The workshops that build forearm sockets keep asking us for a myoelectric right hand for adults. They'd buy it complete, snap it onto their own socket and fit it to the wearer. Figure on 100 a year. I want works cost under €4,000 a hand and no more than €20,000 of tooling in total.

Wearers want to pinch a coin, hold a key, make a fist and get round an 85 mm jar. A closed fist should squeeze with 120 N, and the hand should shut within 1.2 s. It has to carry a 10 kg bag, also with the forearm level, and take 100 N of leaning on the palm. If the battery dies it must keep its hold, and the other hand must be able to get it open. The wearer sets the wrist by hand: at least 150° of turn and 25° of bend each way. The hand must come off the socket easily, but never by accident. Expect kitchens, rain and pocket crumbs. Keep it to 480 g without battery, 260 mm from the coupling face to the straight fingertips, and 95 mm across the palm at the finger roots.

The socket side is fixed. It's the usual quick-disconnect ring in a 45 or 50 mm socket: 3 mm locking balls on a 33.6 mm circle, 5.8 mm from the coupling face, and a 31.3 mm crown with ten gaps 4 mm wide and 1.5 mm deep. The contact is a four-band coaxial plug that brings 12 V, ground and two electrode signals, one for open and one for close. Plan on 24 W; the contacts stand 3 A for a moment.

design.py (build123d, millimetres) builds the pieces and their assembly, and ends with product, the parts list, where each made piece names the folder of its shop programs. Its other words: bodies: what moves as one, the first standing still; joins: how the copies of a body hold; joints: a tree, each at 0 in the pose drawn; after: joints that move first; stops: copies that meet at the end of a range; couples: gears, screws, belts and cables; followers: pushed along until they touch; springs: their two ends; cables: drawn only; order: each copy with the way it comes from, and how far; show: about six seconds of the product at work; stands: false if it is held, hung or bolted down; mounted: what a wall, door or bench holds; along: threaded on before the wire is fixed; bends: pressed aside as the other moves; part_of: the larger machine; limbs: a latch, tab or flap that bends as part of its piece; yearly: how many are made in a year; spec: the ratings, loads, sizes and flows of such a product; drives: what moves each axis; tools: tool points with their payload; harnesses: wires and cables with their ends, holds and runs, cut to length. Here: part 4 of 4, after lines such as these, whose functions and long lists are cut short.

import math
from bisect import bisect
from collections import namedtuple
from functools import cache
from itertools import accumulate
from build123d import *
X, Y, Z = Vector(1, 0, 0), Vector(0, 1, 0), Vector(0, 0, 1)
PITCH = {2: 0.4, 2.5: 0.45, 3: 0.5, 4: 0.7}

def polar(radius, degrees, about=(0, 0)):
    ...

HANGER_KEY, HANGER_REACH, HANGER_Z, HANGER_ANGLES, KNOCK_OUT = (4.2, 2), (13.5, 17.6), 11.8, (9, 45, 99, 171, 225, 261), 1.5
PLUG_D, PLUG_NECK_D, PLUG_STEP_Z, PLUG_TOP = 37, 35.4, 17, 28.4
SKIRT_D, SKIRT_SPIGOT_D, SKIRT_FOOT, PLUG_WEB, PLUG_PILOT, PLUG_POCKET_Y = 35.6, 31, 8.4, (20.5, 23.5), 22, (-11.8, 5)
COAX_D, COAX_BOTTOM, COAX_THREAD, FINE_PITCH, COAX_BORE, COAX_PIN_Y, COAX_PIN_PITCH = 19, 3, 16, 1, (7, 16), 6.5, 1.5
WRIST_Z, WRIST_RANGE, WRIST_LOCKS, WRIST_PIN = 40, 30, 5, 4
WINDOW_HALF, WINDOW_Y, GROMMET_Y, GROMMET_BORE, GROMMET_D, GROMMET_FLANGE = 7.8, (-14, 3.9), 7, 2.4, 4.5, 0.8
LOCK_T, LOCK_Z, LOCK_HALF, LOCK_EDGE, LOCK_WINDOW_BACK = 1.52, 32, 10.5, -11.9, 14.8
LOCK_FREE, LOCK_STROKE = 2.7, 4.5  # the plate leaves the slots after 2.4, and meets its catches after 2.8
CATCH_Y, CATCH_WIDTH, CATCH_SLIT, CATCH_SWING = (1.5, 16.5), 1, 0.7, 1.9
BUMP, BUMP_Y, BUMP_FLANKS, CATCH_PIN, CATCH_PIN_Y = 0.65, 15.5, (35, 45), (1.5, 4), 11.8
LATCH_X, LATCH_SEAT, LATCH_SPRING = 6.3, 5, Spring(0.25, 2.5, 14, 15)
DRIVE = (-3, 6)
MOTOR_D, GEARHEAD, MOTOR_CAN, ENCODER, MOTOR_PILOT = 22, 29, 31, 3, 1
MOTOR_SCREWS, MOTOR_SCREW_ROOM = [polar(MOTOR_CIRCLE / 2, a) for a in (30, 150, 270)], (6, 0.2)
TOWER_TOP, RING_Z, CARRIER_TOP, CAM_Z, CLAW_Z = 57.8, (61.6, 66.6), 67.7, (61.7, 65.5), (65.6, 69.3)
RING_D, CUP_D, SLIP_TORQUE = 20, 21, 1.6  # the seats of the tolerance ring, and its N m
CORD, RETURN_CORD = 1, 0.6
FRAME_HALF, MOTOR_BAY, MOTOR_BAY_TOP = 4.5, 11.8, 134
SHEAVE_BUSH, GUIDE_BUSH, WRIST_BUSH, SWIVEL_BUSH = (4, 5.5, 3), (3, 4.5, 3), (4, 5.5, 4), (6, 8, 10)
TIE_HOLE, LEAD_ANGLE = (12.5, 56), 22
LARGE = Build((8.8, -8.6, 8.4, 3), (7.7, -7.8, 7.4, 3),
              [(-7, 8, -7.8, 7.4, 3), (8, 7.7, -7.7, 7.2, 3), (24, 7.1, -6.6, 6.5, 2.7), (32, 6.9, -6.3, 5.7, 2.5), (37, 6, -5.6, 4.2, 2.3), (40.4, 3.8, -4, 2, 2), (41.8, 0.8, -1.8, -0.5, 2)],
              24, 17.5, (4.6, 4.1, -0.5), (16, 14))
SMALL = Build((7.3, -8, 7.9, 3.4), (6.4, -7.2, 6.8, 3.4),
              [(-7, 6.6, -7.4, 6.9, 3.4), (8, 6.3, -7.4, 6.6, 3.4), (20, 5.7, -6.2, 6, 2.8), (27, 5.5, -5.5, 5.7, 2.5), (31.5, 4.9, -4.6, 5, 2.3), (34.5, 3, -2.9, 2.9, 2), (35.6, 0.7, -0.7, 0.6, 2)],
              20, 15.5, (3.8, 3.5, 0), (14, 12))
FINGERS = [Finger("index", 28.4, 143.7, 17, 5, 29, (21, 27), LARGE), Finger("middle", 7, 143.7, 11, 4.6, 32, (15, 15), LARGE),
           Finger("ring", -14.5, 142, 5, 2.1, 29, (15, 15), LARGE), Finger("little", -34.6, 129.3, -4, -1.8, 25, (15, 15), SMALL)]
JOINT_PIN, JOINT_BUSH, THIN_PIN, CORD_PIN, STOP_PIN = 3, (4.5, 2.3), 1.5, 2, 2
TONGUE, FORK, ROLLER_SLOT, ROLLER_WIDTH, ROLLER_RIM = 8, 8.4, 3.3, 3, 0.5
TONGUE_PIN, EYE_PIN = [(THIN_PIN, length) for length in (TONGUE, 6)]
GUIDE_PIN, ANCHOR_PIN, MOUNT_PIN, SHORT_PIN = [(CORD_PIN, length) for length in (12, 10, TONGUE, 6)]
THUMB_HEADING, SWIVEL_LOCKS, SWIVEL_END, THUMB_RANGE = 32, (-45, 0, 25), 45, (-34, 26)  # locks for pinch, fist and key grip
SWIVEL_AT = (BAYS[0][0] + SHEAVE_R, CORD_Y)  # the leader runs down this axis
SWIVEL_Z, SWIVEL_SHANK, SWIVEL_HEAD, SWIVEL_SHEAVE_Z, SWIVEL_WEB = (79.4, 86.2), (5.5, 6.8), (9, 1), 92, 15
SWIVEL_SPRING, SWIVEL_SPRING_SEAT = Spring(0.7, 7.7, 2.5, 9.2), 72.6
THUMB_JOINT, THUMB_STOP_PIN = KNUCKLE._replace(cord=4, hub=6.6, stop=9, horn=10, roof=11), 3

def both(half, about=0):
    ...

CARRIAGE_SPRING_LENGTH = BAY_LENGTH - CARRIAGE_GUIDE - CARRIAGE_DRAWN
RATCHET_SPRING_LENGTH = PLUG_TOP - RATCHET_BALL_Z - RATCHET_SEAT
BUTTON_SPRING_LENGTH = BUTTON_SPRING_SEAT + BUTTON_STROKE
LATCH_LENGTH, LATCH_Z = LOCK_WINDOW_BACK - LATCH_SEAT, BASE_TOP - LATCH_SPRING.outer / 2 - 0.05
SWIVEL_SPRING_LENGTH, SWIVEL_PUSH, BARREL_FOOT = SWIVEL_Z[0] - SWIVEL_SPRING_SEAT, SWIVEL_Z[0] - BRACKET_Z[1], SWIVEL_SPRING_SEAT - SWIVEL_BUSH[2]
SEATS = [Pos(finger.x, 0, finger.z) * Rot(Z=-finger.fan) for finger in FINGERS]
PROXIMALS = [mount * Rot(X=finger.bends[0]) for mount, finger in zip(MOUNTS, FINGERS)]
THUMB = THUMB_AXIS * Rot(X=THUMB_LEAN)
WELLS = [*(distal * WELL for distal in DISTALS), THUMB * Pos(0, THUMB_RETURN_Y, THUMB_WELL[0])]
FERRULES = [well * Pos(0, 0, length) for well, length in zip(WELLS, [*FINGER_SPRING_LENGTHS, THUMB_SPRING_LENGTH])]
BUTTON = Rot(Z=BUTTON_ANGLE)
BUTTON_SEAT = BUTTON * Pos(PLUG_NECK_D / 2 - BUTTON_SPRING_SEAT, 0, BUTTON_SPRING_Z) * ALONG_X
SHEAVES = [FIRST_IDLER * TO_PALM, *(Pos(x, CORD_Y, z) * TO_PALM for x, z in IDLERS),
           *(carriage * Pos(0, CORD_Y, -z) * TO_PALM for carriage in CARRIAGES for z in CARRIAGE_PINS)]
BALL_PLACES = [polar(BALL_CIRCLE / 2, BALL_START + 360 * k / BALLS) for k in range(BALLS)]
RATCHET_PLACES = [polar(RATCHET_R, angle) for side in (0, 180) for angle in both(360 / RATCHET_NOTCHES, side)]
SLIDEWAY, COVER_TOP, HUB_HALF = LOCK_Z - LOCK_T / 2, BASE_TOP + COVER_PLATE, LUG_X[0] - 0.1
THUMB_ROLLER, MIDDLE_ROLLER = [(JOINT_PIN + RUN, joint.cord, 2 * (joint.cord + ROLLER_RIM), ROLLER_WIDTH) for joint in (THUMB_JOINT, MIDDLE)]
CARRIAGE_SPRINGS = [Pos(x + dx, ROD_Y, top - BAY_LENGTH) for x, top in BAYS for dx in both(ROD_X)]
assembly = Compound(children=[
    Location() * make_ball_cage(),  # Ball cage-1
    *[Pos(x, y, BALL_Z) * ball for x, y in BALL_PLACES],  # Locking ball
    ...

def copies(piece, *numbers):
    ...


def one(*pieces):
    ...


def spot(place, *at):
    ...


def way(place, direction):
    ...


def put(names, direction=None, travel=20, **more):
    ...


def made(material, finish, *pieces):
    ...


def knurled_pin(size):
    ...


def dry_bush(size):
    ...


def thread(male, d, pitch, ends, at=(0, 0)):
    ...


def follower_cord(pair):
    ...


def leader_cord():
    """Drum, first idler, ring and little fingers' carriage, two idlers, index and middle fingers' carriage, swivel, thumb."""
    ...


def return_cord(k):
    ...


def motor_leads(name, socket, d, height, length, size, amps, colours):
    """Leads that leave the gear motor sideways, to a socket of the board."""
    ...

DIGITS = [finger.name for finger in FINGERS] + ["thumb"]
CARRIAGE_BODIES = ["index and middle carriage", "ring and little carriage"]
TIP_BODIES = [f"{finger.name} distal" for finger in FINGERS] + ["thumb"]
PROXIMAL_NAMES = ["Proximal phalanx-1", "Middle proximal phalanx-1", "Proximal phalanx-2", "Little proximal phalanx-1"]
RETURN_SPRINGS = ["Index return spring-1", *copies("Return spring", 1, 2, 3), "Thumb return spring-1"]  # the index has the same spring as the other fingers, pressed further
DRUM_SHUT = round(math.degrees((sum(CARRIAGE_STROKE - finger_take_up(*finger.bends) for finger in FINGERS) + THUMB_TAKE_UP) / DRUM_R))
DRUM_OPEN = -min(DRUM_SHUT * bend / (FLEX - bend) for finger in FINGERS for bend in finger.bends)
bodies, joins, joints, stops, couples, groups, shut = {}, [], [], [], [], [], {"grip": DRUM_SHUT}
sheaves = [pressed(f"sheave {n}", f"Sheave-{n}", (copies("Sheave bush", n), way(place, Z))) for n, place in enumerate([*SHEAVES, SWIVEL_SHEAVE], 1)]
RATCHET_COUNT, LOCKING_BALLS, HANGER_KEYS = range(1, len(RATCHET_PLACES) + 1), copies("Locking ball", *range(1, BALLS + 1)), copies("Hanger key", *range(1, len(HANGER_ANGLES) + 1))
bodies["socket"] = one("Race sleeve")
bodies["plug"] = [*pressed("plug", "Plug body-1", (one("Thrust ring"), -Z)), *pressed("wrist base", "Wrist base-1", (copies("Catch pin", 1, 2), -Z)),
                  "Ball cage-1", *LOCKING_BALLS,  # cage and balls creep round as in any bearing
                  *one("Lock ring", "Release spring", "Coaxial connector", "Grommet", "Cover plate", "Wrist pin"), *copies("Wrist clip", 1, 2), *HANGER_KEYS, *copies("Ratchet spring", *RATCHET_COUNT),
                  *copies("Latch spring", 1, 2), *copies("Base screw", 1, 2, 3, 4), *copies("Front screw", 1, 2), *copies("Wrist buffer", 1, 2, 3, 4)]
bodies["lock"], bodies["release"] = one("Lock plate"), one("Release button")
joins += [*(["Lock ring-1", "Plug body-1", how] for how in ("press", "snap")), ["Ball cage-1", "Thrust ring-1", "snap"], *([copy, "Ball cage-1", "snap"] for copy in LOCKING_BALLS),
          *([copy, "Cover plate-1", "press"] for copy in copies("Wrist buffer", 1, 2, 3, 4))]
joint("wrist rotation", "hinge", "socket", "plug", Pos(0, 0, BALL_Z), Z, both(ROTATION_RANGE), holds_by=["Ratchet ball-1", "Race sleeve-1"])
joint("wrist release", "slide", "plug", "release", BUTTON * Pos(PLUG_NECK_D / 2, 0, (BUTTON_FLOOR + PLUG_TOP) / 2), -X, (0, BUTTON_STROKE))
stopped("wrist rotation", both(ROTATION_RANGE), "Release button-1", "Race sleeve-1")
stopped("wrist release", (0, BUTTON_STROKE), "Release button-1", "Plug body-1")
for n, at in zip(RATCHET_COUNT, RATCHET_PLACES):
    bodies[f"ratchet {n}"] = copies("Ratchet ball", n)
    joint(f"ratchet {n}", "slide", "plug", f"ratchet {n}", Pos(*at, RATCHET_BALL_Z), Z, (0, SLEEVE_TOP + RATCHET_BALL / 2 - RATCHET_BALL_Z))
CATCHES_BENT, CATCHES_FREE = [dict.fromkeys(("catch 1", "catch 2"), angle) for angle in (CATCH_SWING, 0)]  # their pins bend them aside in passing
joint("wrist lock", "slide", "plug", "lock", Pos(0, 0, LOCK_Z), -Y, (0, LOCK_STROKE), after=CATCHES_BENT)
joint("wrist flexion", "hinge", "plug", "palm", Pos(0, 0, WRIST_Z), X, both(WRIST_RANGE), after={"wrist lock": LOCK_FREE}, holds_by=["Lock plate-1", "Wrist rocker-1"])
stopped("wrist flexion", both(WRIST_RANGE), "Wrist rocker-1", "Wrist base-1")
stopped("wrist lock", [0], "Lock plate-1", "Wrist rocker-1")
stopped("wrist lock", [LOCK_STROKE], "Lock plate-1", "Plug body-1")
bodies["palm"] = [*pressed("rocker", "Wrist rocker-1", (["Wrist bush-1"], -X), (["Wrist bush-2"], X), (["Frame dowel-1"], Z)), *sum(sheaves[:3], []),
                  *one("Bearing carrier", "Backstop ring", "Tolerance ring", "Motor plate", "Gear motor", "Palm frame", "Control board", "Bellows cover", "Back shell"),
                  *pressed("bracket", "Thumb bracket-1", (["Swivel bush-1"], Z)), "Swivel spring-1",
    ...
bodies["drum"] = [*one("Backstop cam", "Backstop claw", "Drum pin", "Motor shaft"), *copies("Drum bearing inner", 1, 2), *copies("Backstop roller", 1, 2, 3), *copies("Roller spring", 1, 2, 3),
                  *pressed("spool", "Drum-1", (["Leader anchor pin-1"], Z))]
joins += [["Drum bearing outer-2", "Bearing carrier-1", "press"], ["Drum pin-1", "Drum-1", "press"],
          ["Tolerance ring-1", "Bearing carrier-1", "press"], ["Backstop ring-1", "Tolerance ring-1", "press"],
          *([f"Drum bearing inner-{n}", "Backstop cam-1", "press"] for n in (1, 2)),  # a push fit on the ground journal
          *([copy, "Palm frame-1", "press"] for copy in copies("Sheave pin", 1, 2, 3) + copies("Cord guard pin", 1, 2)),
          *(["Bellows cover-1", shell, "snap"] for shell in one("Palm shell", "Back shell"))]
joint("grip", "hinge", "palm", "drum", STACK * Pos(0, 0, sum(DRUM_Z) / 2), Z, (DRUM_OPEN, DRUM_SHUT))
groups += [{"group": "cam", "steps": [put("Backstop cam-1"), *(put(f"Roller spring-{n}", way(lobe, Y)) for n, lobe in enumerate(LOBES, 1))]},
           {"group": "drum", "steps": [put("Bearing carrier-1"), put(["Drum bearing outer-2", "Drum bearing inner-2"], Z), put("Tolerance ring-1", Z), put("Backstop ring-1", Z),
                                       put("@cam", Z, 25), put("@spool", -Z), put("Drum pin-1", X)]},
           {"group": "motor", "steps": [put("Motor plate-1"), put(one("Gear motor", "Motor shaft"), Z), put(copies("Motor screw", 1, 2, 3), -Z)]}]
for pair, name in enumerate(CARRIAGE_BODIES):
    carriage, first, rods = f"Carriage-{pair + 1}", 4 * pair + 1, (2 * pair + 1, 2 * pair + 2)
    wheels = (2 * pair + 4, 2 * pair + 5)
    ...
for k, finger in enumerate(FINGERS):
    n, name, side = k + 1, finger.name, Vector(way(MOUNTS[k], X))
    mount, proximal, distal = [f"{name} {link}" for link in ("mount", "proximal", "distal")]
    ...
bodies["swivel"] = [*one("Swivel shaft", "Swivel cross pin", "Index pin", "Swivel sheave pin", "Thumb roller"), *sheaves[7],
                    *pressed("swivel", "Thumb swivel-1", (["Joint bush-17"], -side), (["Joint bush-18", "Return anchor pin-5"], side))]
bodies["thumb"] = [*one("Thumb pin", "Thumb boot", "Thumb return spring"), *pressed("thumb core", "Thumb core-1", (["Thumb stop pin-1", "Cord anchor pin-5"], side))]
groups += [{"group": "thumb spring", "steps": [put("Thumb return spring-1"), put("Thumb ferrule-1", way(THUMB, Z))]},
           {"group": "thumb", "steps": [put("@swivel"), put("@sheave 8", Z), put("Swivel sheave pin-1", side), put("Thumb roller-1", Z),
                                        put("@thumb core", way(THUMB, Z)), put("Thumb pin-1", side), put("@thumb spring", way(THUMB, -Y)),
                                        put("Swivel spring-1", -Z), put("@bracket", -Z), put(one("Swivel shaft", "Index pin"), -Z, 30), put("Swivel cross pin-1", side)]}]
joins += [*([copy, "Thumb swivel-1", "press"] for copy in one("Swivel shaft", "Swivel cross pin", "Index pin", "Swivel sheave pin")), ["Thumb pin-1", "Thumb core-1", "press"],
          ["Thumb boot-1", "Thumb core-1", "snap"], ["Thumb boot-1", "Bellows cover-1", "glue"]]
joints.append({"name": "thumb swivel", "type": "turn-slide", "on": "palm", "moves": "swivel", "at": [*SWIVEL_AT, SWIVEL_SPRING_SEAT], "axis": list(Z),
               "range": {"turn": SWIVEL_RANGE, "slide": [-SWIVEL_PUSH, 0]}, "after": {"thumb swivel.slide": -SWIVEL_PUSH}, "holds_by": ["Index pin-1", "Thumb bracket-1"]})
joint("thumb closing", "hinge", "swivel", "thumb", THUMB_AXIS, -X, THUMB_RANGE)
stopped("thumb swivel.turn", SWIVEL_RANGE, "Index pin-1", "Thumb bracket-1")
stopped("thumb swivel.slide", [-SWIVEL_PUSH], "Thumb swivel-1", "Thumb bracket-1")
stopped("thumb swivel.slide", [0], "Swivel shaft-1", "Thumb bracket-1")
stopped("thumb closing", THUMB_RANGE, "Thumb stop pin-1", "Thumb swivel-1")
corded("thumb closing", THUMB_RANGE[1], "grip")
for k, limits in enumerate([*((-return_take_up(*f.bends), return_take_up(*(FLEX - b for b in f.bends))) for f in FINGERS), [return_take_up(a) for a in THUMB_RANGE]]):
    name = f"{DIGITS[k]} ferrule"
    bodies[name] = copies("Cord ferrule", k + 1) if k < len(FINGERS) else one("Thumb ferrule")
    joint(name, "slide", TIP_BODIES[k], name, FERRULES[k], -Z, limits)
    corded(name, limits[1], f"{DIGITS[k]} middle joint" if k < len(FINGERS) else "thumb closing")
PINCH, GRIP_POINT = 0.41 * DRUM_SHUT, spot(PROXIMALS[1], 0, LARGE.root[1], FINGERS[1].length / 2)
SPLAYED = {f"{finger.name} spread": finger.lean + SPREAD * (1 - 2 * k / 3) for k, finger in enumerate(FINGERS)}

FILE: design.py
GEAR_MOTOR = "precision planetary gear motor 22 mm, 12 V, 20 W, 83:1, 140 rpm, 0.9 N m, with encoder and a short flatted shaft"
product = {
    "name": "Myoelectric prosthetic hand",
    "yearly": 100,
    "part_of": "forearm socket with battery, switch and two electrodes",
    "stands": False,
    "mounted": ["Race sleeve-1"],
    "pieces": {
        **made("aluminium 7075-T6", "black anodised", "Palm frame", "Finger mount", "Knuckle roller", "Thumb bracket", "Thumb swivel"),
        **made("aluminium 7075-T6", "anodised aluminium", "Wrist base", "Wrist rocker", "Cover plate", "Carriage", "Bearing carrier", "Motor plate", "Drum"),
        "Plug body": {**made("aluminium 7075-T6", "anodised aluminium", "Plug body")["Plug body"], "threads": [thread(False, COAX_THREAD, FINE_PITCH, PLUG_WEB)]},
        **made("stainless steel 420", "stainless steel", "Race sleeve", "Thrust ring", "Release button", "Lock plate", "Wrist pin", "Sheave pin", "Swivel shaft", "Index pin"),
        **made("stainless steel 420", "blackened steel", "Spread pin"),
        **made("bearing steel 100Cr6", "blackened steel", "Backstop ring", "Backstop cam"),
        **made("alloy steel 42CrMo4", "blackened steel", "Backstop claw"),
        **made("stainless steel 304", "stainless steel", "Rod keeper"),
        **made("acetal (POM)", "black plastic", "Lock ring"),
        **made("brass C360", "brass", "Sheave", "Cord ferrule", "Thumb ferrule"),
        **made("brass C360", "nickel", "Thumb roller", "Middle roller"),
        **made("phosphor bronze", "bronze", "Joint bush", "Hanger key"),
        **made("phosphor bronze", "nickel", "Guide roller"),
        **made("stainless spring steel 301", "stainless steel", "Ratchet spring", "Release spring", "Swivel spring", "Latch spring", "Roller spring", "Carriage spring", "Return spring", "Index return spring", "Thumb return spring"),
        **made("PA12", "#262626 plastic", "Proximal phalanx", "Middle proximal phalanx", "Little proximal phalanx", "Distal phalanx", "Little distal phalanx"),
        **made("PA12", "white plastic", "Thumb core"),
        **made("PA12", "#d2d2ce plastic", "Ball cage"),
        **made("PA12", "#cfd1d1 paint", "Palm shell", "Back shell"),
        **made("rubber NBR", "#303030 rubber", "Finger pad", "Little finger pad", "Spread buffer", "Wrist buffer"),
        **made("silicone", "#f6f6f6 rubber", "Bellows cover", "Thumb boot"),
        "Gear motor": {"bought": GEAR_MOTOR, "material": "steel", "finish": "steel", "grams": 115, "threads": [thread(False, 2, PITCH[2], (0, 4), at) for at in MOTOR_SCREWS]},
        "Motor shaft": {"bought": GEAR_MOTOR, "material": "hardened steel", "finish": "steel", "grams": 1},
        "Coaxial connector": {"bought": "coaxial wrist connector, 4 bands, 12 V 3 A", "material": "PBT", "finish": "black plastic", "grams": 8,
                              "threads": [thread(True, COAX_THREAD, FINE_PITCH, PLUG_WEB)]},
        "Tolerance ring": {"bought": f"tolerance ring {RING_D} x {CUP_D} x {RING_Z[1] - RING_Z[0]:g} for torque limiting, slips at {SLIP_TORQUE} N m within 15 percent",
                           "material": "stainless spring steel 301", "finish": "stainless steel"},
        "Backstop roller": {"bought": "needle roller 3 x 3.8, hardened", "material": "bearing steel 100Cr6", "finish": "hardened steel"},
        "Guide rod": {"bought": "hardened ground shaft 3 g6 x 40, stainless steel", "material": "hardened stainless steel", "finish": "polished steel"},
        "Grommet": {"bought": "silicone cable grommet, bore 2.4, for a 4.5 hole in a 3 mm wall", "material": "silicone", "finish": "black rubber"},
        "Board spacer": {"bought": "round spacer M2 x 3, bore 2.2, outside 4, nylon", "material": "PA6", "finish": "white plastic"},
        "Control board": {"folder": "control_board", "material": "FR4", "finish": "green"},
        **{piece: {"bought": name} for piece, name in {
            "Locking ball": "BALL 3", "Ratchet ball": "BALL 4", "Wrist clip": "DIN6799 3.2", "Spread clip": "DIN6799 2.3",
            "Drum bearing outer": "BEARING 684", "Drum bearing inner": "BEARING 684", "Shell insert": "INSERT M2x4"}.items()},
        # Every thread in metal is set with removable thread locker.
        **{piece: {"bought": name, "material": "stainless steel 316", "finish": "stainless steel"} for piece, name in {
            "Base screw": "ISO10642 M2x10", "Front screw": "ISO10642 M2x6", "Frame screw": "ISO10642 M3x8", "Motor screw": "ISO10642 M2x6", "Stack screw": "ISO10642 M2x16",
            "Keeper screw": "ISO4762 M2x5", "Board screw": "ISO4762 M2x8", "Shell screw": "ISO4762 M2x16", "Bracket screw": "ISO4762 M2.5x10"}.items()},
        **{piece: dry_bush(size) for piece, size in {"Sheave bush": SHEAVE_BUSH, "Guide bush": GUIDE_BUSH, "Knuckle roller bush": GUIDE_BUSH, "Wrist bush": WRIST_BUSH, "Swivel bush": SWIVEL_BUSH}.items()},
        **{piece: knurled_pin(size) for piece, size in {
            "Swivel cross pin": TONGUE_PIN, "Swivel sheave pin": (SHEAVE_BUSH[0], TONGUE),
            "Drum pin": TONGUE_PIN, "Catch pin": CATCH_PIN, "Knuckle pin": (JOINT_PIN, LARGE.pins[0]), "Middle pin": (JOINT_PIN, LARGE.pins[1]),
            "Thumb pin": (JOINT_PIN, LARGE.pins[0]), "Little knuckle pin": (JOINT_PIN, SMALL.pins[0]), "Little middle pin": (JOINT_PIN, SMALL.pins[1]),
            "Mount guide pin": MOUNT_PIN, "Roller pin": (CORD_PIN, LARGE.pins[1]), "Little roller pin": (CORD_PIN, SMALL.pins[1]),
            "Return anchor pin": TONGUE_PIN, "Leader anchor pin": EYE_PIN, "Cord guard pin": GUIDE_PIN,
            "Knuckle stop pin": (STOP_PIN, LARGE.pins[0]), "Middle stop pin": (STOP_PIN, LARGE.pins[1]), "Thumb stop pin": (THUMB_STOP_PIN, LARGE.pins[0]),
            "Little knuckle stop pin": (STOP_PIN, SMALL.pins[0]), "Little middle stop pin": (STOP_PIN, SMALL.pins[1]),
            "Proximal guide pin": GUIDE_PIN, "Distal guide pin": GUIDE_PIN, "Cord anchor pin": ANCHOR_PIN, "Frame dowel": SHORT_PIN}.items()}},
    "bodies": bodies,
    "joins": joins,
    "joints": joints,
    "stops": stops,
    "couples": couples,
    "limbs": [{"name": f"catch {n}", "of": "Lock plate-1", "at": [side * (LOCK_HALF - CATCH_WIDTH / 2), CATCH_Y[0], LOCK_Z], "axis": list(Z * side), "range": [0, CATCH_SWING],
               "box": [list(corner) for corner in zip(both(CATCH_WIDTH + CATCH_SLIT / 2, side * LOCK_HALF), (CATCH_Y[0], CATCH_Y[1] + 1), both(LOCK_T, LOCK_Z))]} for n, side in enumerate(both(1), 1)],
    "followers": [{"joint": f"ratchet {n}", "between": [f"Ratchet ball-{n}", "Race sleeve-1"], "toward": -1} for n in RATCHET_COUNT],
    "drives": [{"joint": "grip", "by": ["Gear motor-1", "Motor shaft-1"], "rated": 0.9, "peak": 1.13, "speed": 840, "brake": True}],  # the roller backstop, which holds only against opening
    "tools": [{"on": PROXIMAL_NAMES[1], "at": GRIP_POINT, "payload_kg": 10}],
    "bends": [*([f"Spread buffer-{n}", f"Finger mount-{(n + 1) // 2}"] for n in range(1, 9)),
              *([f"Wrist buffer-{n}", copy] for n in range(1, 5) for copy in ("Wrist rocker-1", *copies("Frame screw", *((1, 2) if n < 3 else (3, 4))))),
              ["Thumb boot-1", "Palm shell-1"], ["Thumb boot-1", "Bellows cover-1"],
              *(["Bellows cover-1", copy] for copy in one("Wrist base", "Cover plate", "Lock plate", "Release button", "Plug body", "Lock ring", "Thumb core", "Thumb swivel", "Thumb pin")
                + ["Thumb roller-1", "Thumb stop pin-1", "Cord anchor pin-5", *copies("Joint bush", 17, 18), "Race sleeve-1", *HANGER_KEYS])],
    "springs": [*({"copy": f"Latch spring-{n}", "from": ["plug", [x, LATCH_SEAT, LATCH_Z]], "to": ["lock", [x, LOCK_WINDOW_BACK, LATCH_Z]]} for n, x in enumerate(both(LATCH_X), 1)),
                *({"copy": f"Ratchet spring-{n}", "from": [f"ratchet {n}", [*at, PLUG_TOP - RATCHET_SPRING_LENGTH]], "to": ["plug", [*at, PLUG_TOP]]} for n, at in zip(RATCHET_COUNT, RATCHET_PLACES)),
                {"copy": "Release spring-1", "from": ["plug", spot(BUTTON_SEAT)], "to": ["release", spot(BUTTON_SEAT, 0, 0, BUTTON_SPRING_LENGTH)]},
                {"copy": "Swivel spring-1", "from": ["palm", [*SWIVEL_AT, SWIVEL_SPRING_SEAT]], "to": ["swivel", [*SWIVEL_AT, SWIVEL_Z[0]]]},
                *({"copy": f"Carriage spring-{k + 1}", "from": ["palm", spot(place)], "to": [CARRIAGE_BODIES[k // 2], spot(place, 0, 0, CARRIAGE_SPRING_LENGTH)]} for k, place in enumerate(CARRIAGE_SPRINGS)),
                *({"copy": RETURN_SPRINGS[k], "from": [TIP_BODIES[k], spot(WELLS[k])], "to": [f"{digit} ferrule", spot(FERRULES[k])]} for k, digit in enumerate(DIGITS))],
    # +12V: the socket's battery and switch, 2 A and 3 A for 50 ms, through the coaxial connector and the wrist harness to J1, a 2.5 A fuse and a surge diode.
    # +3V3: regulator U2, 40 mA, for controller, radio and encoder. Electrodes, 0 to 3.3 V: the wrist harness to two filtered inputs of U3, pulled down to rest.
    # Motor: H-bridge U1, through J2. U3 reads the shunt and holds closing to 2 A; the bridge's own limit of 3 A (1.7 N m) serves to free the backstop. Encoder: J3.
    # The backstop holds the grip without power; the socket's switch stops the drive. U3 reads the battery and keeps a reserve to open the hand.
    # Without any power, the other hand prises the thumb open with 60 to 75 N: the tolerance ring slips, and the leader slackens for all five digits.
    # At each start U3 finds its open position anew: the first closing on air runs to the digits' stops, and it counts back from there.
    "harnesses": [
        {"name": "Wrist", "after": "Wrist pin-1",
         "ends": {"plug": {"on": "Coaxial connector-1", "by": "solder", "at": [0, COAX_PIN_Y, PLUG_WEB[1]], "out": list(Z), "row": list(-X), "pitch": COAX_PIN_PITCH, "after": "Coaxial connector-1"},
                  "board": {"board": "Control board-1", "ref": "J1", "fitted_in_place": True}},
         "holds": {"tie": {"tie": "Palm frame-1", "at": [TIE_HOLE[0] + 0.5, FRAME_HALF + 2.7, TIE_HOLE[1]], "along": list(Z)},
                   "grommet": {"by": "Grommet-1", "at": [0, GROMMET_Y, (PLUG_TOP + SLIDEWAY) / 2], "along": list(Z), "after": "Grommet-1"}},
         "runs": [["plug", 5.5, "grommet", 38, [5, 9, 39], [11.9, 10, 43], "tie", 16, "board"]],
         "wires": [[net, f"plug.{n}", f"board.{n}", *wire] for n, (net, *wire) in enumerate([
             ("+12V", "AWG26 red silicone", 1.7), ("GND", "AWG26 black silicone", 1.7), ("OPEN", "AWG28 white silicone", 0.01), ("CLOSE", "AWG28 yellow silicone", 0.01)], 1)]},
        motor_leads("Motor", "J2", MOTOR_D - 0.2, GEARHEAD + MOTOR_CAN - 1, 13, "AWG26", 1.7, {"MOTOR_A": "red", "MOTOR_B": "black"}),
        motor_leads("Encoder", "J3", MOTOR_D - 2, GEARHEAD + MOTOR_CAN + ENCODER / 2, 26, "AWG30", 0.01, {"+3V3": "orange", "GND": "brown", "ENC_A": "green", "ENC_B": "blue"})],
    # Cords: braided polyethylene, spliced round their pins; the 1 mm cord breaks at 1,950 N, and works at 165 N rated and 205 N peak.
    # Sliding splices set the followers' length, the knots above the ferrules the return springs' preload, and the stored open position the leader's slack.
    "cables": [*({"d": CORD, "finish": "#8fd8c4 plastic", "through": points} for points in (leader_cord(), follower_cord(0), follower_cord(1))),
               *({"d": RETURN_CORD, "finish": "#8fd8c4 plastic", "through": return_cord(k)} for k in range(len(DIGITS)))],
    "order": [
        *groups,
        {"group": "frame", "steps": [
            put("Palm frame-1"), *(put("@" + name, -Y) for name in CARRIAGE_BODIES), put(copies("Rod keeper", 1, 2, 3, 4), -Y), put(copies("Keeper screw", 1, 2, 3, 4), -Y),
            *(step for n in (1, 2, 3) for step in (put(f"@sheave {n}", way(SHEAVES[n - 1], Z)), put(f"Sheave pin-{n}", way(SHEAVES[n - 1], Z)))), put(copies("Cord guard pin", 1, 2), Y)]},
        {"group": "hand", "steps": [
            put("@rocker"), put(["Drum bearing outer-1", "Drum bearing inner-1"], Z), put("@drum", Z),
            put(copies("Backstop roller", 1, 2, 3), Z), put("Backstop claw-1", Z), put("@motor", Z), put(copies("Stack screw", 1, 2, 3), Z, 80),
            put("@frame", Z, 90), put(copies("Frame screw", 1, 2, 3, 4), -Z), put("@thumb", -Y, 30), put(copies("Bracket screw", 1, 2), Y), put(copies("Spread buffer", *range(1, 9)), Z),
            *(step for n, (finger, seat) in enumerate(zip(FINGERS, SEATS), 1) for step in (put("@" + finger.name, Z, 8), put(f"Spread pin-{n}", way(seat, -Y)), put(f"Spread clip-{n}", way(seat, X), 5))),
            put(copies("Board spacer", 1, 2, 3), Y), put("Control board-1", Y), put(copies("Board screw", 1, 2, 3), Y)]},
        put("Race sleeve-1"), put("@plug", Z), *(put(copy, Vector(polar(1, angle))) for copy, angle in zip(HANGER_KEYS, HANGER_ANGLES)), put("Lock ring-1", -Z),
        put("Ball cage-1", -Z), *(put(copy, Vector(at).normalized(), 6) for copy, at in zip(LOCKING_BALLS, BALL_PLACES)),
        put("Coaxial connector-1", -Z, 30), put(copies("Ratchet ball", *RATCHET_COUNT), Z), put(copies("Ratchet spring", *RATCHET_COUNT), Z),
        put("Release spring-1", way(BUTTON, X)), put("Release button-1", Z),
        put("@wrist base", Z), put("Grommet-1", Z), put("Lock plate-1", Z, 25), put(copies("Latch spring", 1, 2), Z),
        put("Cover plate-1", Z), put(copies("Base screw", 1, 2, 3, 4) + copies("Front screw", 1, 2), Z), put(copies("Wrist buffer", 1, 2, 3, 4), Z),
        put("@hand", Z, 25, aside={"Lock plate-1": [0, -LOCK_FREE, 0]}), put("Wrist pin-1", X, 45), put(copies("Wrist clip", 1, 2), -Y),
        put("@palm shell", path=[[0, -10, 0], [-20, -20, 0]]), put("Back shell-1", Y, 30), put(copies("Shell screw", 1, 2, 3), Y, 30), put("Bellows cover-1", -Z, 150), put("Thumb boot-1", way(THUMB, Z), 60)],
    "show": [{"move": move, "seconds": seconds} for seconds, move in [
        (0.6, {"grip": DRUM_OPEN, **SPLAYED, "thumb swivel.slide": -SWIVEL_PUSH}), (0.4, {**dict.fromkeys(SPLAYED, 0), "thumb swivel.turn": SWIVEL_LOCKS[0]}),
        (0.1, {"thumb swivel.slide": 0}), (0.6, {"grip": PINCH}),  # pinch
        (0.4, {"grip": 0}), (0.1, {"thumb swivel.slide": -SWIVEL_PUSH}), (0.3, {"thumb swivel.turn": 0}), (0.1, {"thumb swivel.slide": 0, **CATCHES_BENT}),
        (1, {"grip": 0.8 * DRUM_SHUT, "wrist lock": LOCK_STROKE}),  # fist
        (0.7, {"wrist rotation": -90, "wrist flexion": 20, **CATCHES_FREE}), (1.1, {"wrist rotation": 90, "wrist flexion": -20}),
        (0.9, {"wrist rotation": 0, "wrist flexion": 0, "grip": 0, **CATCHES_BENT}), (0.1, {"wrist lock": 0}), (0.1, CATCHES_FREE)]],
    "spec": {"grams": 480, "volts": 12, "watts": 24,
             "loads": [{"on": "Palm frame-1", "newtons": 100, "way": list(Z), "at": [0, 0, MOTOR_BAY_TOP + 3]},  # a bag on the hanging hand
                       {"on": "Palm frame-1", "newtons": 100, "way": list(Y), "at": [DRIVE[0] + MOTOR_BAY, -FRAME_HALF, WRIST_Z + 60]},  # leaning on the palm
                       {"joint": "wrist flexion", "newton_metres": 13},  # the payload, with the forearm level
                       {"on": PROXIMAL_NAMES[1], "newtons": 35, "way": way(PROXIMALS[1], Y), "at": GRIP_POINT}]},  # one finger's share of the grip
}
